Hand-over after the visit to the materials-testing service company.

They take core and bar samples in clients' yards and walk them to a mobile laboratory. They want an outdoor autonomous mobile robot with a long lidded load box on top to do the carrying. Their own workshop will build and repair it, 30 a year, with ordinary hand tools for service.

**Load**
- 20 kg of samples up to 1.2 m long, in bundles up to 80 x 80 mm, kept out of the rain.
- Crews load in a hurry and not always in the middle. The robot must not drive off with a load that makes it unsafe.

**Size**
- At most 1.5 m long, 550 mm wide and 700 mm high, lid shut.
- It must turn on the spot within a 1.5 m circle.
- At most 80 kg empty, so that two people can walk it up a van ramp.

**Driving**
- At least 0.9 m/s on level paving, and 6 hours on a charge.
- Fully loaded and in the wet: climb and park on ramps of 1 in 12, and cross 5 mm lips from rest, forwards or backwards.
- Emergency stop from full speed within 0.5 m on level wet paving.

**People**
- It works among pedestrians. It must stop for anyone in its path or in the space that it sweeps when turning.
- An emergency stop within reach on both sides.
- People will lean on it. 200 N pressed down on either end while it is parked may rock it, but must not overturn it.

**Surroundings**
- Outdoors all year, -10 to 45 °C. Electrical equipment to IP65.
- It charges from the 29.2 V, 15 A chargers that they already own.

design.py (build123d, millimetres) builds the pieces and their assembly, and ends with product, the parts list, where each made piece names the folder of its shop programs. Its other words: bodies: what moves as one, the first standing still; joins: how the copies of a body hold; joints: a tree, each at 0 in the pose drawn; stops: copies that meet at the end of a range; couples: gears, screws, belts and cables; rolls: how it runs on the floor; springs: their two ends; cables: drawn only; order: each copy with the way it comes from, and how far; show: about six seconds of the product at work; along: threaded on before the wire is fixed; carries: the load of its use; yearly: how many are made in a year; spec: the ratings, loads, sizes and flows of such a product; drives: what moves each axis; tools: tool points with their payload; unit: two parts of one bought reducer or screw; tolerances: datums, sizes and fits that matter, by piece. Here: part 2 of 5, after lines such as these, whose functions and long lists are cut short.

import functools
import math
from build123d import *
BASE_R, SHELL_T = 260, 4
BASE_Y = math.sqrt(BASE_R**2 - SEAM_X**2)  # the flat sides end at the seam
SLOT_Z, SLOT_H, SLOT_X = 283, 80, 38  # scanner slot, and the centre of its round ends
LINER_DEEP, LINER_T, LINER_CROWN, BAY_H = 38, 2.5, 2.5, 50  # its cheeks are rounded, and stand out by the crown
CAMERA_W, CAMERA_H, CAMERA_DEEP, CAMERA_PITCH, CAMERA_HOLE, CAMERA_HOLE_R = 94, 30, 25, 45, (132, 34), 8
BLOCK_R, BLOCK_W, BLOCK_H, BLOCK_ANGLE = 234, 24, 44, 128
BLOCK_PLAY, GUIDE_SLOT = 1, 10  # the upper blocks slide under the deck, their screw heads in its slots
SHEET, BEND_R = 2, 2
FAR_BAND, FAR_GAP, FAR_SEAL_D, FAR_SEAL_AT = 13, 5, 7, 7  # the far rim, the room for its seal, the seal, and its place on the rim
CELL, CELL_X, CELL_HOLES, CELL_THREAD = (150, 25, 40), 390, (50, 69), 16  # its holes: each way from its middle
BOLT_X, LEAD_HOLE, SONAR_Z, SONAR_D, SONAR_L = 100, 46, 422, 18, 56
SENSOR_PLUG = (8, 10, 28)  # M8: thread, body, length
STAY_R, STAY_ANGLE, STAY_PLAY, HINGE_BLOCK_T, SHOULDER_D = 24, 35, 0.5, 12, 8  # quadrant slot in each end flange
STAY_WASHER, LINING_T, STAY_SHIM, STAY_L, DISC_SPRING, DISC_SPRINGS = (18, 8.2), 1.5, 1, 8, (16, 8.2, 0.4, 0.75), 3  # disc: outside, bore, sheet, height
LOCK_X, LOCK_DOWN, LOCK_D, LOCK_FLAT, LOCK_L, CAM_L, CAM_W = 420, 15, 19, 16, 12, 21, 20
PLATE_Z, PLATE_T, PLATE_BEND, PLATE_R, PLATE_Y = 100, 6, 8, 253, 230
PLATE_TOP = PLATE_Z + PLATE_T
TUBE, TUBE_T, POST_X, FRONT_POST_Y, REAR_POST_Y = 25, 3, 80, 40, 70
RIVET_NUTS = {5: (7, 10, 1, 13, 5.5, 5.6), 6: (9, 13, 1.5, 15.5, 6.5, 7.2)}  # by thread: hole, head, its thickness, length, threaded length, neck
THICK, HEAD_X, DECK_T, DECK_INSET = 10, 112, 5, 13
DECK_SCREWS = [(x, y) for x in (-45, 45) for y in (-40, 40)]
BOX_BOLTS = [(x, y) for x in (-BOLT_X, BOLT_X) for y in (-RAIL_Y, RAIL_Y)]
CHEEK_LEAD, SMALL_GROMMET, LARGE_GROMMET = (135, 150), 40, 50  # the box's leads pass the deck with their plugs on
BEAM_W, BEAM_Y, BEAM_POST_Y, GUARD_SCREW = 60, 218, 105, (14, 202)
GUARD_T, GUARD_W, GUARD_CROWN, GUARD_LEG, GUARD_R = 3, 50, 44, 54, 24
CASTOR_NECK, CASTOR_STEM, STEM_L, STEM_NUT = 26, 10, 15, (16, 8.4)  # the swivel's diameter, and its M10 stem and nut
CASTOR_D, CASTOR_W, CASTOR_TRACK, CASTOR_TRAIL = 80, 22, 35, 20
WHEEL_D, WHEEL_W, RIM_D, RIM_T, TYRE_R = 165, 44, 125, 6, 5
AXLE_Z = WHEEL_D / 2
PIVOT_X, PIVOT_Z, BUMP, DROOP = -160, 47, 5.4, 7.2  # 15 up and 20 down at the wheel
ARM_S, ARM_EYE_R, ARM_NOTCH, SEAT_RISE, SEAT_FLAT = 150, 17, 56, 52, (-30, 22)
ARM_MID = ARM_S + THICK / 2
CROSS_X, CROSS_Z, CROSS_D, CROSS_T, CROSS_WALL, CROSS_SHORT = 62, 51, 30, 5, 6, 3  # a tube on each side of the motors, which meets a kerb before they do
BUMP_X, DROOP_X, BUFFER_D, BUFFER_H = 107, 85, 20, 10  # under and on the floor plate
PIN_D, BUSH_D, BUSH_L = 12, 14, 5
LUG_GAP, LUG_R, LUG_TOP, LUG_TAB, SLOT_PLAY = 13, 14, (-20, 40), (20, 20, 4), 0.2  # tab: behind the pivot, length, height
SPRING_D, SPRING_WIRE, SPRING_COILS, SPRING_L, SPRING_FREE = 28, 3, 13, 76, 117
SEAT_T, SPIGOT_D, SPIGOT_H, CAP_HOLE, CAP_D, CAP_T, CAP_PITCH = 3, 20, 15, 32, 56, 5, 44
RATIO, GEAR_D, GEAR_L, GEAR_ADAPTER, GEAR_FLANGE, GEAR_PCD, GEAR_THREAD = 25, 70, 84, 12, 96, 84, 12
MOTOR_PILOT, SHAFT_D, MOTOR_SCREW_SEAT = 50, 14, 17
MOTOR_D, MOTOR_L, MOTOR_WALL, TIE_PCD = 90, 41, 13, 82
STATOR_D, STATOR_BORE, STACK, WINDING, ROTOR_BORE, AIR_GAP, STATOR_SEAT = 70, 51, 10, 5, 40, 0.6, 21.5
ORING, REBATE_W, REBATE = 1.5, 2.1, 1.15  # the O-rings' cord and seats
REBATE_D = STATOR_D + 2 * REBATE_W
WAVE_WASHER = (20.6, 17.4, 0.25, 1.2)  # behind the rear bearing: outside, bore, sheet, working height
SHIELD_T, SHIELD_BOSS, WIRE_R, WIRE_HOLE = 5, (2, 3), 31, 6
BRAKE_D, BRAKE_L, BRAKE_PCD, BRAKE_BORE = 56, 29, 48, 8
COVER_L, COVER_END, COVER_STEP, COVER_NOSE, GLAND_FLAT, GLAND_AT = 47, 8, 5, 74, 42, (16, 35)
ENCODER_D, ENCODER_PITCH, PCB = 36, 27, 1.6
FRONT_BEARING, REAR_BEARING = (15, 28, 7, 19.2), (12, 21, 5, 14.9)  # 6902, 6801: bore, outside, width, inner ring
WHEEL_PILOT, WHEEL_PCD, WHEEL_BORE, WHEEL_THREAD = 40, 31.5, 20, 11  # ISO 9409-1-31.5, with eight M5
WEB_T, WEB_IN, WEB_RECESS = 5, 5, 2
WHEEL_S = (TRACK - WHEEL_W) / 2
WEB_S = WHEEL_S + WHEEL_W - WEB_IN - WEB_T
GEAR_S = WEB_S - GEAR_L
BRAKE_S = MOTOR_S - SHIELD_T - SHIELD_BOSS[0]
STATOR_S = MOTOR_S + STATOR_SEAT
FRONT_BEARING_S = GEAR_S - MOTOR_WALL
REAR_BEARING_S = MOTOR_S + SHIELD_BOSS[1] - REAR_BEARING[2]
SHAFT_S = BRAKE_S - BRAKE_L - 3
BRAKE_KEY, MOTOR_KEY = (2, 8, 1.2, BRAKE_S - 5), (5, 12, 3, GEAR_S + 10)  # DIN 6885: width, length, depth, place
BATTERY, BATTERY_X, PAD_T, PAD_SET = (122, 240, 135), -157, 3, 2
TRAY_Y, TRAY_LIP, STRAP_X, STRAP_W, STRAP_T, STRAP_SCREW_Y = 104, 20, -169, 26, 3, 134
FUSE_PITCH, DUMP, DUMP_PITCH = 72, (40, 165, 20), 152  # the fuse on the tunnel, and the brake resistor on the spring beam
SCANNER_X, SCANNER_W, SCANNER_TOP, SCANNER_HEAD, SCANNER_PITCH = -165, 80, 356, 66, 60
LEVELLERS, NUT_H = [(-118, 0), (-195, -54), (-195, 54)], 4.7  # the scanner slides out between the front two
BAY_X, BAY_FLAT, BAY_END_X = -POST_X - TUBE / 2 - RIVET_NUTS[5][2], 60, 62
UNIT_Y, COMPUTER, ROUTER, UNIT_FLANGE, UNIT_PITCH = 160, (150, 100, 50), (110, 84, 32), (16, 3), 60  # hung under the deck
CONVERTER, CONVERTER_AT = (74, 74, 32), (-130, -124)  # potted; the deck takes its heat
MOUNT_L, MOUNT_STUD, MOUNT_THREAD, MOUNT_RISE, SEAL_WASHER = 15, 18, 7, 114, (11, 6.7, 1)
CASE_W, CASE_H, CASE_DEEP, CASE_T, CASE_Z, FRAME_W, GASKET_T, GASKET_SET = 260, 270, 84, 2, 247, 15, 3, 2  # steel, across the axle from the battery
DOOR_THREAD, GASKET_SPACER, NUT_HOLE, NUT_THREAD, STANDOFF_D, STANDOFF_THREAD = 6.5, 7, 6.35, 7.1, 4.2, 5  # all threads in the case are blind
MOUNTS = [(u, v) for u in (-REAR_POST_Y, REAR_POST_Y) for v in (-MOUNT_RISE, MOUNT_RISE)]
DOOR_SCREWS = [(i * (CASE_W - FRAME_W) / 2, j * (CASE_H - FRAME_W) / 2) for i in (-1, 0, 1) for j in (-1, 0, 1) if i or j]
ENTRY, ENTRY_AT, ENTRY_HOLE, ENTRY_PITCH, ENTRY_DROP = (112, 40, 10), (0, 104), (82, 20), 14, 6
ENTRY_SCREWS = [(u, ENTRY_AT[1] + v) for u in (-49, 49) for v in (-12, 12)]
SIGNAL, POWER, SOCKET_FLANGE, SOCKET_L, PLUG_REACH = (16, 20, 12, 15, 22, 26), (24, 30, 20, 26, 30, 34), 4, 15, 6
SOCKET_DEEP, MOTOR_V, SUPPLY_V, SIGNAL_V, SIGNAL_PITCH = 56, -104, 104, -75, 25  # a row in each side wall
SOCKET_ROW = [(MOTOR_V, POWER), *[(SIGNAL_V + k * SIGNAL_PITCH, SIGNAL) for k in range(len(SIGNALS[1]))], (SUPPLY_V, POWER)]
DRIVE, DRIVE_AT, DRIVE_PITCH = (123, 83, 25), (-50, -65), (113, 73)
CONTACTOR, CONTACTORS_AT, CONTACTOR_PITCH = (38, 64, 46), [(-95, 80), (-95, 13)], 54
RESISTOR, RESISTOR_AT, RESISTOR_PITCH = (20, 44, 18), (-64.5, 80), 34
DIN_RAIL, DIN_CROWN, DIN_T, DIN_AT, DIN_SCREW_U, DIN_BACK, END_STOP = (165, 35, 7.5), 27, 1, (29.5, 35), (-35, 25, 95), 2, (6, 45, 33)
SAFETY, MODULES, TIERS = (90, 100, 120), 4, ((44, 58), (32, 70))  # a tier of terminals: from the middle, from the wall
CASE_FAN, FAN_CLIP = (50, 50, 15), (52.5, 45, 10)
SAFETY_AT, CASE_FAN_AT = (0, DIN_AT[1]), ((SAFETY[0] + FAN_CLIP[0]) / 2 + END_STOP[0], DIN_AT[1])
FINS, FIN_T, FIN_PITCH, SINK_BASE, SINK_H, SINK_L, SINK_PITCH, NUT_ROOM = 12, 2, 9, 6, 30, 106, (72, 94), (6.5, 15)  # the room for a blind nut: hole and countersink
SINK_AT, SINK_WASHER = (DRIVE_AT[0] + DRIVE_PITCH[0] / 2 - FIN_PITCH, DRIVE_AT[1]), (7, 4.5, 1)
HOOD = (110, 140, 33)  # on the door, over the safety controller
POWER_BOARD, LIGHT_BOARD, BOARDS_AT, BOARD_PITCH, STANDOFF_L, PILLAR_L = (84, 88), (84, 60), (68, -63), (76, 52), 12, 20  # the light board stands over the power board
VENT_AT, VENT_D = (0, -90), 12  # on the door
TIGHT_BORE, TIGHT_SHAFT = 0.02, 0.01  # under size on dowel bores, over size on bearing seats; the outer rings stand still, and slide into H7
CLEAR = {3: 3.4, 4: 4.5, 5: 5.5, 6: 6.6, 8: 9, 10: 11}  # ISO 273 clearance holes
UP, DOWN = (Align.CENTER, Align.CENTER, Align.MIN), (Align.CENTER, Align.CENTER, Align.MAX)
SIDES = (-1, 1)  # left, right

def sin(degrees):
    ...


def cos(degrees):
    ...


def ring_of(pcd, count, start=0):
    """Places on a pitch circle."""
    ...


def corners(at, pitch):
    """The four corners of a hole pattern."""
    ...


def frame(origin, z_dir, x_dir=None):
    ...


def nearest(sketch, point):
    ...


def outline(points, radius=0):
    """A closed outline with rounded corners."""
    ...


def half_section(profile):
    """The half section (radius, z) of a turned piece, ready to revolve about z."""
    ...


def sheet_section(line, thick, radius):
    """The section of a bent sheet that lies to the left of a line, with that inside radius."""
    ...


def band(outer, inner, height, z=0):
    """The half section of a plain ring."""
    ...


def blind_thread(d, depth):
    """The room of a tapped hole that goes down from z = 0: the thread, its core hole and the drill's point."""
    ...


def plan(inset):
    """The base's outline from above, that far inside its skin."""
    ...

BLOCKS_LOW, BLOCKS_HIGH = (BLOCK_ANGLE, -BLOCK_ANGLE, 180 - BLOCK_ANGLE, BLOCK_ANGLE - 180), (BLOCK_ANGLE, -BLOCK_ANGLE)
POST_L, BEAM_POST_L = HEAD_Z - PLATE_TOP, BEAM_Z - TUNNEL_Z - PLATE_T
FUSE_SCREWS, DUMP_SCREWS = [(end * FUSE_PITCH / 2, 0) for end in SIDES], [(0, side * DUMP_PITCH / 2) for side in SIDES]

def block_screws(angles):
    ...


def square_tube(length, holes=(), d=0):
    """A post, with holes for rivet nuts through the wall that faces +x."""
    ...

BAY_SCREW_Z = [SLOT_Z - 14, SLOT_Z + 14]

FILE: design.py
FRONT_POST_HOLES = [z - PLATE_TOP for z in BAY_SCREW_Z]
REAR_POST_HOLES = [CASE_Z + way * MOUNT_RISE - PLATE_TOP for way in SIDES]


def make_front_post():
    return square_tube(POST_L, FRONT_POST_HOLES, RIVET_NUTS[5][0])


def make_rear_post():
    return square_tube(POST_L, REAR_POST_HOLES, RIVET_NUTS[6][0])


def make_beam_post():
    return square_tube(BEAM_POST_L)


def make_head_plate():
    half = [(-HEAD_X, FRONT_POST_Y + 20), (-POST_X + 24, FRONT_POST_Y + 20), (-POST_X + 34, 52), (POST_X - 40, 52), (POST_X - 20, REAR_POST_Y + 20), (POST_X + 20, REAR_POST_Y + 20), (HEAD_X, 44)]
    with BuildPart() as plate:
        with BuildSketch():
            add(outline(half + [(x, -y) for x, y in half[::-1]], 6))
            RectangleRounded(2 * POST_X + 8, 44, 12, mode=Mode.SUBTRACT)
            with Locations(*BOX_BOLTS):
                Circle(4, mode=Mode.SUBTRACT)  # M8
            with Locations(*DECK_SCREWS):
                Circle(2.5, mode=Mode.SUBTRACT)  # M5
            with GridLocations(2 * BOLT_X, 0, 2, 1):
                Circle((6 - TIGHT_BORE) / 2, mode=Mode.SUBTRACT)  # dowels
        extrude(amount=THICK)
    return plate.part


BEAM_THREADS = [(i * x, j * y) for i in SIDES for j in SIDES for x, y in ((CAP_PITCH / 2, ARM_MID), GUARD_SCREW)]


def make_spring_beam():
    quadrant = [(20, BEAM_POST_Y + 15), (BEAM_W / 2, ARM_MID - 20), (BEAM_W / 2, ARM_MID + 20), (24, BEAM_Y)]
    half = [(x, -y) for x, y in quadrant[::-1]] + quadrant
    with BuildPart() as beam:
        with BuildSketch():
            add(outline(half + [(-x, y) for x, y in half[::-1]], 6))
            with GridLocations(0, 2 * ARM_MID, 1, 2):
                Circle(CAP_HOLE / 2, mode=Mode.SUBTRACT)  # the springs drop in here
            with Locations(*BEAM_THREADS):
                Circle(2.5, mode=Mode.SUBTRACT)  # M5
            with Locations(*DUMP_SCREWS):
                Circle(2, mode=Mode.SUBTRACT)  # M4
        extrude(amount=THICK)
    return beam.part


def unit_holes(size, at=(0, 0)):
    return corners(at, (size[0] + UNIT_FLANGE[0], UNIT_PITCH))


UNIT_SCREWS = unit_holes(ROUTER, (0, -UNIT_Y)) + unit_holes(COMPUTER, (0, UNIT_Y)) + unit_holes(CONVERTER, CONVERTER_AT)
CHEEK_LEADS = [(CHEEK_LEAD[0], side * CHEEK_LEAD[1]) for side in SIDES]
SUNK_M5 = 11.4


def make_deck():
    with BuildPart() as deck:
        with BuildSketch():
            add(plan(DECK_INSET))
            for places, d in ((BOX_BOLTS, CLEAR[8]), ([(-BOLT_X, 0), (BOLT_X, 0)], 6.4), ([(0, 0)], SMALL_GROMMET), (CHEEK_LEADS, LARGE_GROMMET)):
                with Locations(*places):
                    Circle(d / 2, mode=Mode.SUBTRACT)
            with Locations(*UNIT_SCREWS):
                Circle(2, mode=Mode.SUBTRACT)  # M4
            with Locations(*[(x - BLOCK_W, y) for x, y in block_screws(BLOCKS_HIGH)]):
                SlotCenterToCenter(2 * BLOCK_W, GUIDE_SLOT, mode=Mode.SUBTRACT)  # open toward the nose
        extrude(amount=DECK_T)
        with Locations(*[(x, y, DECK_T) for x, y in DECK_SCREWS + LEVELLERS]):
            CounterSinkHole(CLEAR[5] / 2, SUNK_M5 / 2, counter_sink_angle=90)
    return deck.part


def make_splash_guard():
    foot = (GUARD_CROWN + GUARD_LEG * cos(45), -GUARD_LEG * sin(45))
    with BuildPart() as guard:
        extrude(Plane.XZ * sheet_section([foot, (GUARD_CROWN, 0), (-GUARD_CROWN, 0), (-foot[0], foot[1])], GUARD_T, GUARD_R), GUARD_W / 2, both=True)
        with GridLocations(2 * GUARD_SCREW[0], 0, 2, 1):
            Cylinder(CLEAR[5] / 2, 4 * GUARD_T, mode=Mode.SUBTRACT)
    return guard.part


def make_battery_tray():
    lip = BATTERY[0] / 2 + SHEET + 0.5
    with BuildPart() as tray:
        extrude(Plane.XZ * sheet_section([(-lip, TRAY_LIP), (-lip, 0), (lip, 0), (lip, TRAY_LIP)], SHEET, BEND_R), TRAY_Y, both=True)
        with BuildSketch():
            with Locations((STRAP_X - BATTERY_X, 0)):
                RectangleRounded(STRAP_W, 2 * STRAP_SCREW_Y + 18, 4)
        extrude(amount=SHEET)
        with Locations(*[(STRAP_X - BATTERY_X, side * STRAP_SCREW_Y) for side in SIDES]):
            Cylinder(CLEAR[6] / 2, 4 * SHEET, mode=Mode.SUBTRACT)
    return tray.part


def make_battery_strap():
    leg, top, toe = BATTERY[1] / 2 + 0.5, BATTERY[2] + 2 * PAD_SET, STRAP_SCREW_Y + 9
    with BuildPart() as strap:
        extrude(Plane.YZ * sheet_section([(-toe, 0), (-leg, 0), (-leg, top), (leg, top), (leg, 0), (toe, 0)], STRAP_T, STRAP_T), STRAP_W / 2, both=True)
        with GridLocations(0, 2 * STRAP_SCREW_Y, 1, 2):
            Cylinder(CLEAR[6] / 2, 4 * STRAP_T, mode=Mode.SUBTRACT)
    return strap.part


def make_battery_pad():
    with BuildPart() as pad:
        with BuildSketch():
            RectangleRounded(STRAP_W, 2 * TRAY_Y - 8, 3)
        extrude(amount=PAD_T)
    return pad.part


def bay_line():
    """The back of the scanner bay: a vee that leaves the scanner 270 degrees."""
    tip = round(BASE_Y - LINER_DEEP - 4)
    return [(BAY_END_X, -tip), (BAY_X, -BAY_FLAT), (BAY_X, BAY_FLAT), (BAY_END_X, tip)]


def bay_sheet(opening):
    with BuildPart() as sheet:
        with BuildSketch():
            add(plan(LINER_DEEP + 1))
            add(outline([*bay_line(), (BAY_END_X, BASE_R), (BASE_R, BASE_R), (BASE_R, -BASE_R), (BAY_END_X, -BASE_R)]), mode=Mode.SUBTRACT)
            with Locations((SCANNER_X, 0)):
                add(opening, mode=Mode.SUBTRACT)
        extrude(amount=SHEET)
    return sheet.part


def make_bay_floor():
    return bay_sheet(Circle(3))  # a drain


def make_bay_roof():
    return bay_sheet(Pos(-SCANNER_W / 2, 0) * SlotCenterToCenter(SCANNER_W, SCANNER_HEAD + 6))  # open toward the nose


def make_bay_wall():
    with BuildPart() as wall:
        extrude(sheet_section(bay_line(), SHEET, BEND_R), BAY_H / 2, both=True)
        with Locations(*[frame((BAY_X, side * FRONT_POST_Y, z - SLOT_Z), (1, 0, 0)) for side in SIDES for z in BAY_SCREW_Z]):
            Cylinder(CLEAR[5] / 2, 4 * SHEET, mode=Mode.SUBTRACT)
    return wall.part


def make_levelling_plate():
    screws, feet = corners((0, 0), (SCANNER_PITCH, SCANNER_PITCH)), [(x - SCANNER_X, y) for x, y in LEVELLERS]
    (back, _), _, (front, wide) = feet
    with BuildPart() as plate:
        with BuildSketch():
            half = [(back + 10, 12), (SCANNER_W / 2, SCANNER_W / 2), (front + 10, wide + 10), (front - 10, wide + 10)]
            add(outline(half + [(x, -y) for x, y in half[::-1]], 6))
            for places, d in ((screws, CLEAR[4]), (feet, CLEAR[5]), ([(0, 0)], 36)):
                with Locations(*places):
                    Circle(d / 2, mode=Mode.SUBTRACT)
        extrude(amount=DECK_T)
    return plate.part


# ================================================================ suspension
PIVOT = (PIVOT_X, PIVOT_Z - AXLE_Z)  # from the axle
GEAR_SCREWS = ring_of(GEAR_PCD, 6)
SEAT_THREAD = 9.5
CROSS_BARS = [(end * CROSS_X, CROSS_Z - AXLE_Z) for end in SIDES]  # from the axle
CROSS_L = 2 * (ARM_S + THICK - CROSS_SHORT)


def tangent_point(centre, radius, point, way):
    """Where a line from the point touches a circle: way 1 anticlockwise from the point, -1 clockwise."""
    angle = math.atan2(point[1] - centre[1], point[0] - centre[0]) + way * math.acos(radius / math.dist(centre, point))
    return (centre[0] + radius * math.cos(angle), centre[1] + radius * math.sin(angle))


def make_left_swing_arm():
    """About the axle, with z outward. Its two tails fork round the floor plate, and lie flat on their buffers at the ends of the swing."""
    bump, droop = PLATE_Z - BUFFER_H - PIVOT_Z, PLATE_TOP + BUFFER_H - PIVOT_Z
    low_tip, high_tip = (x - PIVOT_X + BUFFER_D / 2 for x in (BUMP_X, DROOP_X))
    belly, boss = PIVOT[1] - ARM_EYE_R, CROSS_BARS[1][1] + CROSS_D / 2 + CROSS_WALL
    swung = lambda u, v, a: (PIVOT[0] + u * cos(a) - v * sin(a), PIVOT[1] + u * sin(a) + v * cos(a))
    low_tail = [swung(u, v, -BUMP) for u, v in ((low_tip, bump - 16), (low_tip, bump), (low_tip - BUFFER_D - 3, bump))]
    high_tail = [swung(u, v, DROOP) for u, v in ((high_tip - 42, droop), (high_tip, droop), (high_tip, droop + 14), (high_tip - 52, droop + 18))]
    edge = [(CROSS_X + 8, belly), *low_tail, (CROSS_X + 10, boss), (ARM_NOTCH, boss), *high_tail, *[(x, SEAT_RISE) for x in SEAT_FLAT[::-1]]]
    with BuildPart() as arm:
        with BuildSketch() as shape:
            add(outline([(PIVOT[0], belly), *edge, tangent_point(PIVOT, ARM_EYE_R, edge[-1], 1)]))
            fillet([nearest(shape, p) for p in edge], 3)
            with Locations(PIVOT):
                Circle(ARM_EYE_R)
                Circle(BUSH_D / 2, mode=Mode.SUBTRACT)  # reamed in line with the other arm's
            for places, d in (([(0, 0)], GEAR_D), (GEAR_SCREWS, CLEAR[5]), (CROSS_BARS, CROSS_D + SLOT_PLAY)):
                with Locations(*places):
                    Circle(d / 2, mode=Mode.SUBTRACT)
        extrude(amount=THICK)
        with Locations(frame((0, SEAT_RISE, THICK / 2), (0, 1, 0))):
            add(blind_thread(5, SEAT_THREAD), mode=Mode.SUBTRACT)
    return arm.part


def make_right_swing_arm():
    with BuildPart() as arm:
        add(mirror(make_left_swing_arm(), Plane.YZ, mode=Mode.PRIVATE))
    return arm.part


def make_cross_bar():
    """Welded into both arms while a mandrel holds their rough gearbox bores in line; these are bored to size afterwards."""
    with BuildPart() as bar:
        revolve(band(CROSS_D, CROSS_D - 2 * CROSS_T, CROSS_L, -CROSS_L / 2), Axis.Z)
    return bar.part


def make_pivot_lug():
    """About the pivot; its tab stands in the floor plate."""
    top = PLATE_Z - PIVOT_Z
    front, back = ((x, top - PLATE_T) for x in LUG_TOP)
    with BuildPart() as lug:
        with BuildSketch():
            add(outline([tangent_point((0, 0), LUG_R, back, -1), back, (back[0], top), (front[0], top), front, tangent_point((0, 0), LUG_R, front, 1)]))
            Circle(LUG_R)
            with Locations((LUG_TAB[0], top)):
                Rectangle(*LUG_TAB[1:], align=(Align.CENTER, Align.MIN))
            Circle(PIN_D / 2, mode=Mode.SUBTRACT)  # all four are reamed in line
        extrude(amount=THICK)
    return lug.part


PIN_GROOVE = (11.5, 1.1, LUG_GAP / 2 + THICK + 0.8)  # DIN 471 12 x 1: diameter, width, inner flank
PIN_L, PIN_PLAY, PIN_TIGHT = 44, 0.04, 0.03


def pivot_pin_profile():
    """Its outer end is tight in the lug, so that only the bushes turn."""
    r, seat, h = (PIN_D - PIN_PLAY) / 2, (PIN_D + PIN_TIGHT) / 2, PIN_L / 2
    return [(0, -h), (r - 0.8, -h), (r, 0.8 - h), (r, LUG_GAP / 2), (seat, LUG_GAP / 2 + 0.5), (seat, h - 0.8), (seat - 0.8, h), (0, h)]


def make_pivot_pin():
    with BuildPart() as pin:
        revolve(half_section(pivot_pin_profile()), Axis.Z)
        for z in (PIN_GROOVE[2], -PIN_GROOVE[2] - PIN_GROOVE[1]):
            revolve(band(2 * PIN_D, PIN_GROOVE[0], PIN_GROOVE[1], z), Axis.Z, mode=Mode.SUBTRACT)
    return pin.part


def make_suspension_spring():
    with BuildPart() as spring:
        revolve(band(SPRING_D, SPRING_D - 2 * SPRING_WIRE, SPRING_L), Axis.Z)
    return spring.part


SEAT_SINK = (10, 12)  # for the screw's head


def spring_seat_profile():
    r, top = SPIGOT_D / 2, SEAT_T + SPIGOT_H
    return [(CLEAR[5] / 2, 0), (SPRING_D / 2 + 1, 0), (SPRING_D / 2 + 1, SEAT_T), (r, SEAT_T), (r, SEAT_T + 4), (r - 2, top), (SEAT_SINK[0] / 2, top), (SEAT_SINK[0] / 2, top - SEAT_SINK[1]), (CLEAR[5] / 2, top - SEAT_SINK[1])]


def make_spring_seat():
    with BuildPart() as seat:
        revolve(half_section(spring_seat_profile()), Axis.Z)
    return seat.part


def spring_cap_profile():
    """z = 0 seats on the beam; the spigot points up here and down in the robot."""
    pilot, r = CAP_HOLE / 2 - 0.25, SPIGOT_D / 2
    return [(0, -CAP_T), (CAP_D / 2 - 0.5, -CAP_T), (CAP_D / 2, 0.5 - CAP_T), (CAP_D / 2, 0), (pilot, 0), (pilot, THICK - 0.5), (pilot - 0.5, THICK), (r, THICK), (r, THICK + 4), (r - 2, THICK + SPIGOT_H), (0, THICK + SPIGOT_H)]


def make_spring_cap():
    with BuildPart() as cap:
        revolve(half_section(spring_cap_profile()), Axis.Z)
        with GridLocations(CAP_PITCH, 0, 2, 1):
            Cylinder(CLEAR[5] / 2, 4 * CAP_T, mode=Mode.SUBTRACT)
    return cap.part

# ================================================================ wheel drive; each piece's z points outward and its y up
TIE_SCREWS, BRAKE_SCREWS, WHEEL_SCREWS = ring_of(TIE_PCD, 4, 45), ring_of(BRAKE_PCD, 3, 30), ring_of(WHEEL_PCD, 8)
ENCODER_SCREWS = ring_of(ENCODER_PITCH, 2)
HOUSING_THREAD, ENCODER_THREAD, MAGNET = 9.3, 5.2, (6, 3, 2)  # thread depths; magnet's diameter, height and depth in the shaft
LEAD_IN = 0.5


def steps(*rows):
    """Corners (radius, z) of a run of diameters, each given as (diameter, from, to)."""
    return [p for d, a, b in rows for p in ((d / 2, a), (d / 2, b))]


def chamfered(profile, *at, size=LEAD_IN):
    """The profile with the corners (diameter, z) broken."""
    out = []
    for k, p in enumerate(profile):
        if any(math.isclose(2 * p[0], d, abs_tol=0.1) and math.isclose(p[1], z, abs_tol=0.01) for d, z in at):
            for q in (profile[k - 1], profile[(k + 1) % len(profile)]):
                out.append(tuple(a + (b - a) * size / math.dist(p, q) for a, b in zip(p, q)))
        else:
            out.append(p)
    return out


def motor_housing_profile():
    wall, nose, bore = MOTOR_L - MOTOR_WALL, MOTOR_L + 2.5, STATOR_D + 0.05
    seat = wall + FRONT_BEARING[2]
    outside = steps((MOTOR_D, 0, MOTOR_L), (MOTOR_PILOT - 0.03, MOTOR_L, nose))
    inside = steps((24, nose, seat), (FRONT_BEARING[1], seat, wall), (STATOR_D - 2, wall, STATOR_SEAT), (bore, STATOR_SEAT, REBATE), (REBATE_D, REBATE, 0))
    return chamfered(outside + inside, (MOTOR_D, 0), (MOTOR_D, MOTOR_L), (MOTOR_PILOT, nose), (FRONT_BEARING[1], wall))


def make_motor_housing():
    with BuildPart() as housing:
        revolve(half_section(motor_housing_profile()), Axis.Z)
        with Locations(*[(x, y, MOTOR_L) for x, y in TIE_SCREWS]):
            add(blind_thread(4, HOUSING_THREAD), mode=Mode.SUBTRACT)
        with Locations(*[Location((x, y, 0), (180, 0, 0)) for x, y in TIE_SCREWS]):
            add(blind_thread(4, HOUSING_THREAD), mode=Mode.SUBTRACT)
    return housing.part


def end_shield_profile():
    """z = 0 is the brake's friction face."""
    a, b, c = SHIELD_BOSS[0], SHIELD_BOSS[0] + SHIELD_T, sum(SHIELD_BOSS) + SHIELD_T
    seat = c - REAR_BEARING[2] - WAVE_WASHER[3]  # the wave washer holds the rotor against the housing's shoulder
    profile = steps((STATOR_D, 0, a), (MOTOR_D, a, b), (STATOR_D, b, c), (REAR_BEARING[1], c, seat), (17, seat, 0))
    return chamfered(profile, (STATOR_D, 0), (MOTOR_D, a), (MOTOR_D, b), (STATOR_D, c), (REAR_BEARING[1], c), size=0.4)


def make_end_shield():
    with BuildPart() as shield:
        revolve(half_section(end_shield_profile()), Axis.Z)
        for places, d in ((TIE_SCREWS, CLEAR[4]), (BRAKE_SCREWS, 3), ([(0, WIRE_R)], WIRE_HOLE)):
            with Locations(*places):
                Cylinder(d / 2, 6 * SHIELD_T, mode=Mode.SUBTRACT)
    return shield.part


def motor_cover_profile():
    bore = STATOR_D + 0.05
    profile = [(0, 0), *steps((COVER_NOSE, 0, COVER_STEP), (MOTOR_D, COVER_STEP, COVER_L), (REBATE_D, COVER_L, COVER_L - REBATE), (bore, COVER_L - REBATE, COVER_END), (20, COVER_END, COVER_END - 1)), (0, COVER_END - 1)]
    return chamfered(profile, (COVER_NOSE, 0), (MOTOR_D, COVER_STEP), (MOTOR_D, COVER_L))


def make_motor_cover():
    with BuildPart() as cover:
        revolve(half_section(motor_cover_profile()), Axis.Z)
        with Locations(*TIE_SCREWS):
            Cylinder(CLEAR[4] / 2, 2 * COVER_L, mode=Mode.SUBTRACT)
        with Locations(*[(x, y, COVER_END) for x, y in ENCODER_SCREWS]):
            add(blind_thread(3, ENCODER_THREAD), mode=Mode.SUBTRACT)
        with Locations(*[frame((0, GLAND_FLAT, z), (0, 1, 0)) for z in GLAND_AT]):
            Cylinder(6, 12, align=DOWN, mode=Mode.SUBTRACT)  # M12 x 1.5
        with Locations((0, GLAND_FLAT, 0)):
            Box(MOTOR_D, 10, 2 * COVER_L, align=(Align.CENTER, Align.MIN, Align.CENTER), mode=Mode.SUBTRACT)  # the glands seal on this flat
    return cover.part


def keyway(key, shaft, base):
    """Where a key lies on a shaft whose z = 0 is at base: on the keyway's floor, z radial."""
    return frame((0, shaft / 2 - key[2], key[3] - base), (0, 1, 0), (0, 0, 1))


def rotor_shaft_profile():
    rear, rotor, front = REAR_BEARING_S + REAR_BEARING[2] - SHAFT_S, STATOR_S + 2 - SHAFT_S, FRONT_BEARING_S - SHAFT_S
    neck, hub, nose, end = BRAKE_S + 2 - SHAFT_S, rotor - STACK - 4, front + FRONT_BEARING[2] + 2, GEAR_S + 18 - SHAFT_S
    rows = steps((BRAKE_BORE, 0, neck), (REAR_BEARING[0] + TIGHT_SHAFT, neck, rear), (14.5, rear, hub), (ROTOR_BORE - 0.03, hub, rotor), (ROTOR_BORE + 3, rotor, rotor + 2), (18, rotor + 2, front), (FRONT_BEARING[0] + TIGHT_SHAFT, front, nose), (SHAFT_D, nose, end))
    profile = [(0, MAGNET[2]), (MAGNET[0] / 2 + 0.025, MAGNET[2]), (MAGNET[0] / 2 + 0.025, 0), *rows, (0, end)]
    return chamfered(profile, (BRAKE_BORE, 0), (REAR_BEARING[0], neck), (ROTOR_BORE, hub), (FRONT_BEARING[0], nose), (SHAFT_D, end), size=0.3)


def make_rotor_shaft():
    with BuildPart() as shaft:
        revolve(half_section(rotor_shaft_profile()), Axis.Z)
        for key, d in ((BRAKE_KEY, BRAKE_BORE), (MOTOR_KEY, SHAFT_D)):
            with BuildSketch(Plane(keyway(key, d, SHAFT_S))):
                SlotOverall(key[1], key[0])
            extrude(amount=key[0], mode=Mode.SUBTRACT)
    return shaft.part


def make_encoder_board():
    with BuildPart() as board:
        Cylinder(ENCODER_D / 2, PCB, align=UP)
        with Locations(*ENCODER_SCREWS):
            Hole(1.6)
    return board.part


def wheel_rim_profile():
    web, inner = WEB_S - WHEEL_S, RIM_D - 2 * RIM_T
    profile = steps((RIM_D, 0, WHEEL_W), (inner, WHEEL_W, web + WEB_T), (WHEEL_BORE, web + WEB_T, web), (WHEEL_PILOT, web, web - WEB_RECESS), (inner, web - WEB_RECESS, 0))
    return chamfered(profile, (inner, 0), (inner, WHEEL_W), (WHEEL_PILOT, web - WEB_RECESS))


def make_wheel_rim():
    with BuildPart() as rim:
        revolve(half_section(wheel_rim_profile()), Axis.Z)
        with Locations(*WHEEL_SCREWS):
            Cylinder(CLEAR[5] / 2, 2 * WHEEL_W, mode=Mode.SUBTRACT)
    return rim.part


def make_tyre():
    with BuildPart() as tyre:
        with BuildSketch(Plane.XZ) as tread:
            add(outline(steps((WHEEL_D, 0, WHEEL_W), (RIM_D, WHEEL_W, 0))))
            fillet(tread.vertices().group_by(Axis.X)[-1], TYRE_R)
        revolve(axis=Axis.Z)
    return tyre.part


# ================================================================ electronics case; x across, y up, z from its back toward the tail
STANDOFFS, DIN_SCREWS = corners(BOARDS_AT, BOARD_PITCH), [(u, DIN_AT[1]) for u in DIN_SCREW_U]
FOOT_SCREWS = (corners(DRIVE_AT, DRIVE_PITCH) + [(u, v + way * CONTACTOR_PITCH / 2) for u, v in CONTACTORS_AT for way in SIDES]
               + [(RESISTOR_AT[0], RESISTOR_AT[1] + way * RESISTOR_PITCH / 2) for way in SIDES])
GEAR_FIXINGS = FOOT_SCREWS + DIN_SCREWS
END_STOPS = [(at[0] + way * (size[0] + END_STOP[0]) / 2, at[1]) for at, size, way in ((SAFETY_AT, SAFETY, -1), (SAFETY_AT, SAFETY, 1), (CASE_FAN_AT, FAN_CLIP, 1))]
SINK_SCREWS, SINK_NUTS = corners(SINK_AT, SINK_PITCH), corners(DRIVE_AT, DRIVE_PITCH)[2:]


def case_channel(wide, high, deep):
    """Back, top and bottom in one sheet, between two side walls."""
    with BuildPart(mode=Mode.PRIVATE) as channel:
        extrude(Plane.YZ * sheet_section([(-high / 2, deep), (-high / 2, 0), (high / 2, 0), (high / 2, deep)], CASE_T, CASE_T), wide / 2 - CASE_T, both=True)
    return channel.part


def case_wall(high, deep):
    with BuildSketch(mode=Mode.PRIVATE) as shape:
        Rectangle(high, deep, align=(Align.CENTER, Align.MIN))
        fillet(shape.vertices().group_by(Axis.Y)[0], 2 * CASE_T)
    return shape.sketch


def make_case_body():
    with BuildPart() as body:
        add(case_channel(CASE_W, CASE_H, CASE_DEEP))
        with BuildSketch():
            with Locations(ENTRY_AT):
                RectangleRounded(*ENTRY_HOLE, 4)
            for places, d in ((MOUNTS, CLEAR[6]), (SINK_SCREWS, CLEAR[4]), (STANDOFFS, STANDOFF_D), (GEAR_FIXINGS + ENTRY_SCREWS, NUT_HOLE)):
                with Locations(*places):
                    Circle(d / 2)
        extrude(amount=CASE_T, mode=Mode.SUBTRACT)
    return body.part


def make_case_side():
    with BuildPart() as side:
        with BuildSketch():
            add(case_wall(CASE_H, CASE_DEEP))
            for v, size in SOCKET_ROW:
                with Locations((v, SOCKET_DEEP)):
                    Circle(size[0] / 2 + 0.15, mode=Mode.SUBTRACT)
        extrude(amount=CASE_T)
    return side.part


def door_blank(hole, opening):
    with BuildSketch(mode=Mode.PRIVATE) as shape:
        RectangleRounded(CASE_W, CASE_H, 2)
        if opening:
            RectangleRounded(CASE_W - 2 * FRAME_W, CASE_H - 2 * FRAME_W, 4, mode=Mode.SUBTRACT)
        if hole:
            with Locations(*DOOR_SCREWS):
                Circle(hole / 2, mode=Mode.SUBTRACT)
    return shape.sketch


def make_case_frame():
    with BuildPart() as rim:
        extrude(door_blank(0, True), THICK)
        with Locations(*[(x, y, THICK) for x, y in DOOR_SCREWS]):
            add(blind_thread(4, DOOR_THREAD), mode=Mode.SUBTRACT)
    return rim.part


def make_door_gasket():
    with BuildPart() as gasket:
        extrude(door_blank(GASKET_SPACER, True), GASKET_T)
    return gasket.part


def make_case_door():
    with BuildPart() as door:
        extrude(door_blank(CLEAR[4], False), CASE_T)
        with Locations(VENT_AT):
            Hole(VENT_D / 2 + 0.15)
        with BuildSketch():
            with Locations(SAFETY_AT):
                RectangleRounded(HOOD[0] - 2 * CASE_T, HOOD[1] - 2 * CASE_T, 3)
        extrude(amount=CASE_T, mode=Mode.SUBTRACT)
    return door.part


def make_door_hood():
    with BuildPart() as hood:
        add(case_channel(*HOOD))
    return hood.part


def make_hood_side():
    with BuildPart() as side:
        extrude(case_wall(*HOOD[1:]), CASE_T)
    return side.part


def sink_section():
    """The heat sink's profile, as (across, out of the wall); its base lies on the case."""
    faces = [SINK_AT[0] + (k - (FINS - 1) / 2) * FIN_PITCH + way * FIN_T / 2 for k in range(FINS) for way in SIDES]
    comb = [(u, -out) for k, u in enumerate(faces) for out in (SINK_BASE, SINK_H)[::(-1) ** k]]
    return [(faces[0], 0), *comb[1:-1], (faces[-1], 0)]


def make_heat_sink():
    with BuildPart() as sink:
        extrude(Plane.XZ.offset(-SINK_AT[1]) * outline(sink_section()), SINK_L / 2, both=True)
        with Locations(*SINK_SCREWS):
            Hole(2)  # M4, between the fins
        with Locations(*SINK_NUTS):
            CounterSinkHole(NUT_ROOM[0] / 2, NUT_ROOM[1] / 2, counter_sink_angle=90)
    return sink.part


def bare_board(size):
    with BuildPart() as board:
        with BuildSketch():
            RectangleRounded(*size, 2)
            with GridLocations(*BOARD_PITCH, 2, 2):
                Circle(1.6, mode=Mode.SUBTRACT)
        extrude(amount=PCB)
    return board.part


def make_power_board():
    return bare_board(POWER_BOARD)


def make_light_board():
    return bare_board(LIGHT_BOARD)


# ================================================================ standard parts
HEX_KEY = {3: 2.5, 4: 3, 5: 4, 6: 5, 8: 6}
CARGO_WASHER = (17, 6.4, 3)  # DIN 7349: it bridges the tray's wide holes


def shank(d, length):
    lead = 0.12 * min(d, 5)
    return [(0, -length), (d / 2 - lead, -length), (d / 2, lead - length)]


def socket_screw(profile, key, deep):
    top = profile[-1][1]
    with BuildPart() as screw:
        revolve(half_section(profile), Axis.Z)
        with BuildSketch(Plane.XY.offset(top)):
            RegularPolygon(key / 2, 6, major_radius=False)
        extrude(amount=-deep, mode=Mode.SUBTRACT)
    return screw.part


@functools.cache
def make_cap_screw(d, length):
    """ISO 4762."""
    r = {3: 5.5, 4: 7, 5: 8.5, 6: 10, 8: 13}[d] / 2
    return socket_screw([*shank(d, length), (d / 2, 0), (r, 0), (r, 0.9 * d), (0.9 * r, d), (0, d)], HEX_KEY[d], 0.55 * d)


@functools.cache
def make_button_screw(d, length):
    """ISO 7380."""
    r, h = {3: 5.7, 4: 7.6, 5: 9.5, 6: 10.5}[d] / 2, 0.55 * d
    return socket_screw([*shank(d, length), (d / 2, 0), (r, 0), (r, 0.15 * h), (0.9 * r, 0.4 * h), (0.42 * r, h), (0, h)], {3: 2, 4: 2.5, 5: 3, 6: 4}[d] * 0.95, 0.6 * h)


@functools.cache
def make_countersunk_screw(d, length):
    """ISO 10642."""
    return socket_screw([*shank(d, length), (d / 2, -0.62 * d), (1.12 * d, 0), (0, 0)], 0.6 * d, 0.44 * d)


SHOULDER_L, SHOULDER_THREAD = 12, 9


def make_shoulder_screw(shoulder):
    r = SHOULDER_D / 2 - 0.02
    return socket_screw([*shank(6, SHOULDER_THREAD), (3, 0), (r, 0), (r, shoulder), (6.5, shoulder), (6.5, shoulder + 3.4), (5.9, shoulder + 4), (0, shoulder + 4)], 4, 3)


def make_disc_spring():
    """DIN 2093; its outer edge stands on z = 0."""
    outer, inner, sheet, height = DISC_SPRING
    with BuildPart() as disc:
        revolve(half_section([(outer / 2, 0), (outer / 2, sheet), (inner / 2, height), (inner / 2, height - sheet)]), Axis.Z)
    return disc.part


def make_wave_washer():
    """Three waves; the lower crests seat on z = 0."""
    outer, inner, sheet, height = WAVE_WASHER
    rims = [Edge.make_spline([(d / 2 * cos(a), d / 2 * sin(a), (height - sheet) * (1 + cos(3 * a)) / 2) for a in range(0, 360, 10)], periodic=True) for d in (inner, outer)]
    with BuildPart() as washer:
        extrude(Face.make_surface_from_curves(*rims), sheet, dir=(0, 0, 1))
    return washer.part


def make_nut(thread, flats, height):
    with BuildPart() as nut:
        with BuildSketch():
            RegularPolygon(flats / 2, 6, major_radius=False)
            Circle(thread / 2, mode=Mode.SUBTRACT)
        extrude(amount=height)
    return nut.part


def make_sleeve(outer, inner, height, z=0):
    """Inserts, spacers, washers and bearing rings."""
    with BuildPart() as sleeve:
        revolve(band(outer, inner, height, z), Axis.Z)
    return sleeve.part


def make_rivet_nut(thread):
    """Its head seats on z = 0. Drawn before its neck folds."""
    hole, head, thick, length, threaded, neck = RIVET_NUTS[thread]
    end = thick - length
    with BuildPart() as nut:
        revolve(half_section(steps((hole, end, 0), (head, 0, thick), (neck, thick, end + threaded), (thread, end + threaded, end))), Axis.Z)
    return nut.part


NUT_SHANK = 1.4


def make_blind_nut():
    """Self-clinching: its shank lies in the sheet above z = 0, its closed barrel below."""
    floor = NUT_SHANK - NUT_THREAD
    with BuildPart() as nut:
        revolve(half_section([(0, -9.8), *steps((5.2, -9.8, -3), (8, -3, 0), (NUT_HOLE, 0, NUT_SHANK), (4, NUT_SHANK, floor)), (0, floor)]), Axis.Z)
    return nut.part


def make_blind_standoff():
    """Self-clinching; its head, sunk flush in the sheet at z = 0, is left off."""
    floor = STANDOFF_L - STANDOFF_THREAD
    with BuildPart() as standoff:
        revolve(half_section([(0, 0), *steps((STANDOFF_D, 0, STANDOFF_L), (3, STANDOFF_L, floor)), (0, floor)]), Axis.Z)
    return standoff.part


PILLAR_THREAD = 6


def make_board_pillar():
    with BuildPart() as pillar:
        with BuildSketch():
            RegularPolygon(2.75, 6, major_radius=False)
        extrude(amount=PILLAR_L)
        Cylinder(1.5, PILLAR_THREAD, align=DOWN)
        with Locations((0, 0, PILLAR_L)):
            Cylinder(1.5, PILLAR_THREAD, align=DOWN, mode=Mode.SUBTRACT)
    return pillar.part


def make_pin(d, length):
    """Dowels and disc magnets."""
    with BuildPart() as pin:
        Cylinder(d / 2, length, align=UP)
        chamfer(pin.edges().filter_by(GeomType.CIRCLE), min(0.07 * length, 0.6))
    return pin.part


def make_inner_ring(bearing):
    return make_sleeve(bearing[3], bearing[0], bearing[2])


def make_outer_ring(bearing):
    bore, outside, width, inner = bearing
    seal = outside - (inner - bore)
    profile = steps((outside, 0, width), (seal, width, width - 0.3), (inner + 0.4, width - 0.3, 0.3), (seal, 0.3, 0))
    with BuildPart() as ring:
        revolve(half_section(chamfered(profile, (outside, 0), (outside, width), size=0.3)), Axis.Z)
    return ring.part


def make_circlip(groove, thick, wide):
    """DIN 471, sprung into its groove."""
    r = groove / 2
    with BuildPart() as clip:
        with BuildSketch():
            with Locations((0, 0.2 * wide)):
                Circle(r + 0.8 * wide)
            Rectangle(4.4 * wide, r + 1.5 * wide, align=(Align.CENTER, Align.MAX))
            Circle(r + 1.5 * wide, mode=Mode.INTERSECT)
            Circle(r, mode=Mode.SUBTRACT)
            Rectangle(1.4 * wide, 2 * groove, align=(Align.CENTER, Align.MAX), mode=Mode.SUBTRACT)
        extrude(amount=thick)
    return clip.part


def make_key(key):
    """DIN 6885 A."""
    with BuildPart() as bar:
        with BuildSketch():
            SlotOverall(key[1], key[0])
        extrude(amount=key[0])
    return bar.part


def make_flanged_bush(bore, outside, length, flange):
    with BuildPart() as bush:
        revolve(half_section(chamfered(steps((outside, 1 - length, 0), (flange, 0, 1), (bore + 0.04, 1, 1 - length)), (outside, 1 - length), size=0.4)), Axis.Z)
    return bush.part


def make_o_ring(bore):
    with BuildPart() as ring:
        Torus((bore + ORING) / 2, ORING / 2)
    return ring.part


def make_cable_gland():
    with BuildPart() as gland:
        revolve(half_section([(3.6, -8), *steps((12, -8, 5.5), (16.6, 5.5, 17)), (6, 22), (3.6, 22)]), Axis.Z)
        with BuildSketch():
            RegularPolygon(7.5, 6, major_radius=False)
            Circle(5, mode=Mode.SUBTRACT)
        extrude(amount=3.5)
    return gland.part


def make_grommet(hole, panel=DECK_T):
    with BuildPart() as grommet:
        revolve(half_section([(hole / 2 - 1, -2), (hole / 2 + 0.8, -0.6), (hole / 2 + 0.8, 0), *steps((hole, 0, panel), (hole + 4, panel, panel + 2), (hole - 6, panel + 2, -2))]), Axis.Z)
    return grommet.part


def make_buffer():
    with BuildPart() as buffer:
        Cylinder(BUFFER_D / 2, BUFFER_H, align=UP)
        fillet(buffer.edges().group_by(Axis.Z)[-1], 2)
        Cylinder(3, 6, align=DOWN)
    return buffer.part


def make_case_mount():
    floor = MOUNT_L - MOUNT_THREAD
    with BuildPart() as mount:
        revolve(half_section([(0, -MOUNT_STUD), *steps((6, -MOUNT_STUD, 0), (20, 0, 2), (18, 2, MOUNT_L - 2), (20, MOUNT_L - 2, MOUNT_L), (6, MOUNT_L, floor)), (0, floor)]), Axis.Z)
    return mount.part


# ================================================================ bought units
STEM_COLLAR, NECK_H, KING_PIN, CASTOR_LEG = (19, 4), 14, (12, 18), 12  # collar: across flats, height; pin: shank, bearing
RACE_Z = (-9, -15)
CASTOR_AXLE = (CASTOR_TRAIL, 0, CASTOR_D / 2 - PLATE_Z)


def king_pin(play=0):
    """The half section of the pin and its sealed bearing as one."""
    top, foot = RACE_Z[0] + play, RACE_Z[1] - play
    return half_section([(0, foot), *steps((KING_PIN[1] + 2 * play, foot, top), (KING_PIN[0] + 2 * play, top, 0)), (0, 0)])


def make_castor_plate():
    """The castor's fixed part: a hexagon plate that seats under z = 0, with the stem above it."""
    with BuildPart() as plate:
        with BuildSketch():
            RegularPolygon(STEM_COLLAR[0] / 2, 6, major_radius=False)
        extrude(amount=-STEM_COLLAR[1])
        Cylinder(CASTOR_STEM / 2, STEM_L, align=UP)
        chamfer(plate.edges().group_by(Axis.Z)[-1], 0.6)
        revolve(king_pin(), Axis.Z)
    return plate.part


def make_castor_fork():
    """One leg, between the two wheels."""
    top, wide, (x, _, z) = -STEM_COLLAR[1] - NECK_H, (CASTOR_TRACK + CASTOR_W) / 2 + 0.2, CASTOR_AXLE
    with BuildPart() as fork:
        with BuildSketch(Plane.XZ) as side:
            add(outline([(2 - CASTOR_NECK / 2, top), (CASTOR_NECK / 2 - 2, top), (x + 14, z - 12), (x - 12, z - 12)]))
            fillet(side.vertices().group_by(Axis.Y)[0], 8)
        extrude(amount=CASTOR_LEG / 2, both=True)
        with Locations((0, 0, top)):
            Cylinder(CASTOR_NECK / 2, NECK_H - 0.5, align=UP)
        revolve(king_pin(0.1), Axis.Z, mode=Mode.SUBTRACT)
        with Locations(frame(CASTOR_AXLE, (0, 1, 0))):
            Cylinder(5, 2 * wide)
        with Locations(*[frame((x, side * wide, z), (0, side, 0)) for side in SIDES]):
            Cone(7.5, 6, 2, align=UP)  # the axle's riveted heads
    return fork.part


def make_castor_wheel():
    w = CASTOR_W / 2
    half = [(5.1, w), (11, w), (11, 5), (26, 5), (26, w - 1), (30, w - 1), (30, w), (CASTOR_D / 2, w)]
    with BuildPart() as wheel:
        with BuildSketch(Plane.XZ) as section:
            add(outline(half + [(r, -z) for r, z in half[::-1]]))
            fillet(section.vertices().group_by(Axis.X)[-1], 4)
        revolve(axis=Axis.Z)
    return wheel.part


def make_stator():
    """z = 0 seats on the housing's shoulder."""
    with BuildPart() as stator:
        revolve(band(STATOR_D, STATOR_BORE, STACK, -STACK), Axis.Z)
        with PolarLocations(STATOR_BORE / 2, 18):
            Box(2.4, 1.2, STACK, align=DOWN, mode=Mode.SUBTRACT)  # slot mouths
    return stator.part


def make_windings():
    outer, inner = STATOR_D - 4, STATOR_BORE + 2.6
    with BuildPart() as windings:
        for z, out in ((0, WINDING), (-STACK, -WINDING)):
            revolve(half_section(chamfered(steps((outer, z, z + out), (inner, z + out, z)), (outer, z + out), (inner, z + out), size=1.5)), Axis.Z)
            with Locations((0, 0, z + out)):
                with PolarLocations((outer + inner) / 4, 18):
                    Box(8, 1, 1.5 * WINDING, mode=Mode.SUBTRACT)  # between the coils
    return windings.part


def make_hall_board():
    with BuildPart() as board:
        revolve(band(STATOR_D - 6, STATOR_BORE + 0.8, 1.2, -STACK - WINDING - 1.2), Axis.Z)
        split(bisect_by=Plane.XZ, keep=Keep.BOTTOM)
        with Locations((0, 0, -STACK - WINDING)):
            with PolarLocations(STATOR_BORE / 2 + 0.7, 3, 78, 36):
                Box(0.6, 2.8, WINDING - 0.2, align=UP)  # Hall sensors
    return board.part


def make_rotor():
    outer = STATOR_BORE - 2 * AIR_GAP
    with BuildPart() as rotor:
        revolve(band(outer, ROTOR_BORE, STACK + 4, -STACK - 2), Axis.Z)
        with Locations((0, 0, -STACK / 2)):
            with PolarLocations(outer / 2, 20):
                Box(5, 0.5, STACK + 4, mode=Mode.SUBTRACT)  # between the magnets
    return rotor.part


BRAKE_DISC, BRAKE_PLATE, BRAKE_HUB = 5, 3, 14


def make_brake_body():
    """z = 0 is on the friction face; the coil lies toward -z."""
    with BuildPart() as body:
        revolve(band(BRAKE_D, BRAKE_HUB + 1, BRAKE_L - BRAKE_DISC - BRAKE_PLATE - 0.2, -BRAKE_L), Axis.Z)
        revolve(band(BRAKE_D - 1, BRAKE_HUB + 1, BRAKE_PLATE, -BRAKE_DISC - BRAKE_PLATE - 0.1), Axis.Z)  # armature
        with Locations(*BRAKE_SCREWS):
            Cylinder(2.75, BRAKE_L, align=DOWN)  # spacer sleeves
            Cylinder(1.6, BRAKE_L, align=DOWN, mode=Mode.SUBTRACT)
    return body.part


def key_slot(key, shaft):
    """The section of a keyed bore."""
    with BuildSketch(mode=Mode.PRIVATE) as shape:
        Circle(shaft / 2)
        Rectangle(key[0], shaft / 2 - key[2] + key[0] + 0.2, align=(Align.CENTER, Align.MIN))
    return shape.sketch


def make_brake_disc():
    with BuildPart() as disc:
        revolve(half_section([(0, -10), *steps((BRAKE_HUB, -10, -BRAKE_DISC), (BRAKE_PCD - 7.5, -BRAKE_DISC, -0.1)), (0, -0.1)]), Axis.Z)
        extrude(key_slot(BRAKE_KEY, BRAKE_BORE), -BRAKE_L, mode=Mode.SUBTRACT)
    return disc.part


GEAR_SPLIT, GEAR_RING, GEAR_LIP = 21, 58, 6  # where input and carrier meet; the ring gear's bore; the seal's width, and how far the output stands out
GEAR_FACE = ARM_S - GEAR_S  # it seats inside the arm


def make_gearbox_housing():
    nose = GEAR_L - GEAR_LIP
    outside = steps((MOTOR_D, 0, GEAR_ADAPTER), (GEAR_FLANGE, GEAR_ADAPTER, GEAR_FACE), (GEAR_D, GEAR_FACE, GEAR_FACE + THICK), (GEAR_D - 1, GEAR_FACE + THICK + 1, nose))
    inside = steps((WHEEL_PILOT + 0.2, nose, nose - GEAR_LIP), (GEAR_RING, nose - GEAR_LIP, GEAR_ADAPTER), (25.2, GEAR_ADAPTER, 3), (MOTOR_PILOT, 3, REBATE), (MOTOR_PILOT + 2 * REBATE_W, REBATE, 0))
    with BuildPart() as housing:
        revolve(half_section(chamfered(outside + inside, (GEAR_FLANGE, GEAR_FACE), (GEAR_D - 1, nose))), Axis.Z)
        with Locations(*[(x, y, GEAR_FACE) for x, y in TIE_SCREWS]):
            CounterBoreHole(CLEAR[4] / 2, 4, GEAR_FACE - MOTOR_SCREW_SEAT)
        with Locations(*[(x, y, GEAR_FACE) for x, y in GEAR_SCREWS]):
            Cylinder(2.5, GEAR_THREAD, align=DOWN, mode=Mode.SUBTRACT)
    return housing.part


def make_gearbox_input():
    with BuildPart() as sun:
        revolve(half_section([(0, 3.2), *steps((25, 3.2, GEAR_ADAPTER + 0.1), (28, GEAR_ADAPTER + 0.1, GEAR_SPLIT)), (0, GEAR_SPLIT)]), Axis.Z)
        extrude(key_slot(MOTOR_KEY, SHAFT_D), GEAR_SPLIT - 2, mode=Mode.SUBTRACT)
    return sun.part


def make_gearbox_output():
    """Both stages, the two wheel bearings and the output flange as one."""
    shoulder = GEAR_L - 2 * GEAR_LIP - 0.1
    with BuildPart() as carrier:
        revolve(half_section(chamfered([(0, GEAR_SPLIT + 0.2), *steps((GEAR_RING - 0.2, GEAR_SPLIT + 0.2, shoulder), (WHEEL_PILOT, shoulder, GEAR_L)), (0, GEAR_L)], (WHEEL_PILOT, GEAR_L))), Axis.Z)
        with Locations(*[(x, y, GEAR_L) for x, y in WHEEL_SCREWS]):
            Cylinder(2.5, WHEEL_THREAD, align=DOWN, mode=Mode.SUBTRACT)
    return carrier.part


def make_stop_body():
    with BuildPart() as body:
        Cylinder(14.75, 11, align=UP)
        fillet(body.edges().group_by(Axis.Z)[-1], 1.2)
        Cylinder(11, 13, align=DOWN)
        with Locations((0, 0, 11)):
            Cylinder(9.15, 12, mode=Mode.SUBTRACT)  # the head's stem slides here
    return body.part


def make_stop_head():
    with BuildPart() as head:
        with Locations((0, 0, 20)):
            Cylinder(20, 19, align=UP)
        fillet(head.edges().group_by(Axis.Z)[-1], 13)
        fillet(head.edges().group_by(Axis.Z)[0], 1.5)
        with Locations((0, 0, 10.2)):
            Cylinder(9, 12, align=UP)
    return head.part


def make_stop_contacts():
    with BuildPart() as contacts:
        with Locations((0, 0, -13)):
            Box(29.5, 29.5, 6, align=DOWN)
        with Locations((0, 0, -19)):
            with GridLocations(10, 0, 2, 1):
                Box(9.7, 38, 28, align=DOWN)
    return contacts.part


def make_lock_barrel():
    with BuildPart() as barrel:
        Cylinder(LOCK_D / 2, LOCK_L, align=DOWN)
        Box(LOCK_FLAT, LOCK_D, 2 * LOCK_L, mode=Mode.INTERSECT)
        Cylinder(11.5, 2.5, align=UP)
        chamfer(barrel.edges().group_by(Axis.Z)[-1], 1)
        Cylinder(6.55, 3 * LOCK_L, mode=Mode.SUBTRACT)
    return barrel.part


def make_lock_plug():
    """Locked: the cranked cam points to -y and bears inside the far band."""
    root, grip = -LOCK_L - 0.2, -2 * SHEET - FAR_GAP - 0.05
    with BuildPart() as plug:
        with Locations((0, 0, 2.5)):
            Cylinder(6.5, 2.5 - root, align=DOWN)
            Box(2.3, 7.8, 20, mode=Mode.SUBTRACT)  # keyway
        crank = [(7, root), (-13.5, root), (-13.5, grip - 2), (-15.5, grip - 2), (-15.5, root - 2), (7, root - 2)]
        extrude(Plane.YZ * outline(crank), 7, both=True)
        ramp = [(2, grip), (CAM_W / 2, grip - 2.2), (CAM_W / 2, grip - 4.2), (2, grip - 2)]  # it draws the lid down on its seals
        extrude(Plane.XZ.offset(13.5) * outline(ramp + [(-x, z) for x, z in ramp[::-1]]), CAM_L - 13.5)
        with BuildSketch(Plane.XY.offset(root - 2)):
            RegularPolygon(4, 6, major_radius=False)
        extrude(amount=-3)
    return plug.part


def make_ultrasonic_sensor():
    """A threaded barrel with an M8 socket in its back."""
    floor = PLUG_REACH + 1 - SONAR_L
    with BuildPart() as sensor:
        revolve(half_section([(0, floor), *steps((SENSOR_PLUG[0], floor, -SONAR_L), (SONAR_D, -SONAR_L, 0)), (12.5, 0), (11, 1.5), (7.5, 1.5), (7.5, 1), (0, 1)]), Axis.Z)
    return sensor.part


CELL_PORT = frame((-CELL[0] / 2, 0, CELL[2] / 2), (-1, 0, 0))


def make_load_cell():
    """It stands on z = 0; its fixed end, with an M8 socket, lies toward -x."""
    with BuildPart() as cell:
        Box(*CELL, align=UP)
        with BuildSketch(Plane.XZ):
            with Locations((0, CELL[2] / 2)):
                SlotOverall(CELL[0] / 2, CELL[2] - 12)  # between its two flexures
        extrude(amount=CELL[1], both=True, mode=Mode.SUBTRACT)
        with Locations(*[(-x, 0) for x in CELL_HOLES]):
            Hole(CLEAR[6] / 2)
        with Locations(*[(x, 0, CELL[2]) for x in CELL_HOLES]):
            Cylinder(3, CELL_THREAD, align=DOWN, mode=Mode.SUBTRACT)
        with Locations(CELL_PORT):
            Cylinder(SENSOR_PLUG[0] / 2 + 2, PLUG_REACH + 1, align=UP)
            Cylinder(SENSOR_PLUG[0] / 2, PLUG_REACH + 1, align=UP, mode=Mode.SUBTRACT)
    return cell.part


def make_sensor_plug():
    """Straight; z = 0 is the socket's mouth. Body and coupling ring as one."""
    coupling, body, length = SENSOR_PLUG
    with BuildPart() as plug:
        revolve(half_section(chamfered([(0, -PLUG_REACH), *steps((coupling, -PLUG_REACH, 0), (body, 0, length)), (0, length)], (coupling, -PLUG_REACH), (body, length))), Axis.Z)
    return plug.part


def rounded_block(size, radius, z=0):
    with BuildPart(mode=Mode.PRIVATE) as block:
        with BuildSketch(Plane.XY.offset(z)):
            RectangleRounded(size[0], size[1], radius)
        extrude(amount=size[2])
    return block.part


def sockets(places, way, d=12, length=8):
    """Keyed round sockets that stand out of a unit."""
    with BuildPart(mode=Mode.PRIVATE) as stubs:
        with Locations(*[frame(p, way) for p in places]):
            Cylinder(d / 2, length, align=UP)
    return stubs.part

def make_socket(size):
    """It goes into a wall from outside, where z = 0. Shell, seal and keyed insert as one."""
    thread, flange, coupling, *_ = size
    floor = SOCKET_FLANGE - PLUG_REACH - 1
    with BuildPart() as socket:
        revolve(half_section([(0, -SOCKET_L), *steps((thread, -SOCKET_L, 0), (flange, 0, SOCKET_FLANGE), (coupling, SOCKET_FLANGE, floor)), (0, floor)]), Axis.Z)
    return socket.part


def make_plug(size):
    """Angled, as it stands in its socket; the lead leaves along x. Body and coupling ring as one."""
    _, _, coupling, body, bend, end = size
    tip, top = SOCKET_FLANGE - PLUG_REACH, bend + body / 2
    with BuildPart() as plug:
        revolve(half_section(chamfered([(0, tip), *steps((coupling, tip, SOCKET_FLANGE), (body, SOCKET_FLANGE, top)), (0, top)], (coupling, tip), (body, top))), Axis.Z)
        with Locations(frame((0, 0, bend), (1, 0, 0))):
            Cylinder(0.4 * body, end, align=UP)
    return plug.part


BATTERY_PORTS, PORT_X, PORT_RISE = {"supply": (-1, 40, POWER), "charge": (1, 40, SIGNAL), "bus": (1, 85, SIGNAL)}, 30, 30  # on its ends: side, height, size; the leads rise toward the tail


def battery_port(name):
    side, z, _ = BATTERY_PORTS[name]
    return frame((PORT_X, side * BATTERY[1] / 2, z), (0, side, 0), (cos(PORT_RISE), 0, sin(PORT_RISE)))


def make_battery():
    with BuildPart() as battery:
        add(rounded_block(BATTERY, 6))
        chamfer(battery.edges().group_by(Axis.Z)[0] + battery.edges().group_by(Axis.Z)[-1], 2)
        for name, (_, _, (_, flange, coupling, *_)) in BATTERY_PORTS.items():
            with Locations(battery_port(name) * Pos(0, 0, SOCKET_FLANGE)):
                Cylinder(flange / 2, SOCKET_FLANGE, align=DOWN)
                Cylinder(coupling / 2, PLUG_REACH + 1, align=DOWN, mode=Mode.SUBTRACT)
    return battery.part


def make_fuse_holder():
    with BuildPart() as holder:
        add(rounded_block((FUSE_PITCH + 12, 24, 5), 5))
        add(rounded_block((52, 24, 24), 4))
        with GridLocations(FUSE_PITCH, 0, 2, 1):
            Hole(CLEAR[4] / 2)
    return holder.part


def make_brake_resistor():
    with BuildPart() as resistor:
        add(rounded_block((*DUMP[:2], SHEET), 4))
        Box(DUMP[0], DUMP_PITCH - 14, DUMP[2], align=UP)
        with Locations(*DUMP_SCREWS):
            Hole(CLEAR[4] / 2)
    return resistor.part


SCANNER_BODY, SCANNER_H = 44, 94


def make_scanner():
    """It hangs from z = 0; its window lies in the middle of the slot."""
    plane, r = SLOT_Z - SCANNER_TOP, SCANNER_HEAD / 2
    with BuildPart() as scanner:
        add(rounded_block((SCANNER_W, SCANNER_W, SCANNER_BODY), 12, -SCANNER_BODY))
        revolve(half_section([(0, -SCANNER_BODY), (r, -SCANNER_BODY), (r, plane + 14), (r - 5, plane + 14), (r - 2, plane - 14), (r, plane - 14), (r, 2 - SCANNER_H), (r - 2, -SCANNER_H), (0, -SCANNER_H)]), Axis.Z)
        with GridLocations(SCANNER_PITCH, SCANNER_PITCH, 2, 2):
            Cylinder(2, 9, align=DOWN, mode=Mode.SUBTRACT)
        add(sockets([(SCANNER_W / 2, side * 11, -SCANNER_BODY / 2) for side in SIDES], (1, 0, 0)))
    return scanner.part


def make_depth_camera():
    """z = 0 is its back."""
    with BuildPart() as camera:
        with BuildSketch():
            SlotOverall(CAMERA_W, CAMERA_H)
        extrude(amount=CAMERA_DEEP)
        add(sockets([(0, 0, 0)], (0, 0, -1)))
        with Locations(*[(x, 0, CAMERA_DEEP) for x in (-32, -17, 4, 28)]):
            Cylinder(5, 2, mode=Mode.SUBTRACT)  # lenses
        with GridLocations(CAMERA_PITCH, 0, 2, 1):
            Cylinder(1.5, 6, align=UP, mode=Mode.SUBTRACT)
    return camera.part


UNIT_PORTS, UNIT_PORT_Z = (-40, -20, 0, 20, 40), -20  # along the face that looks inward
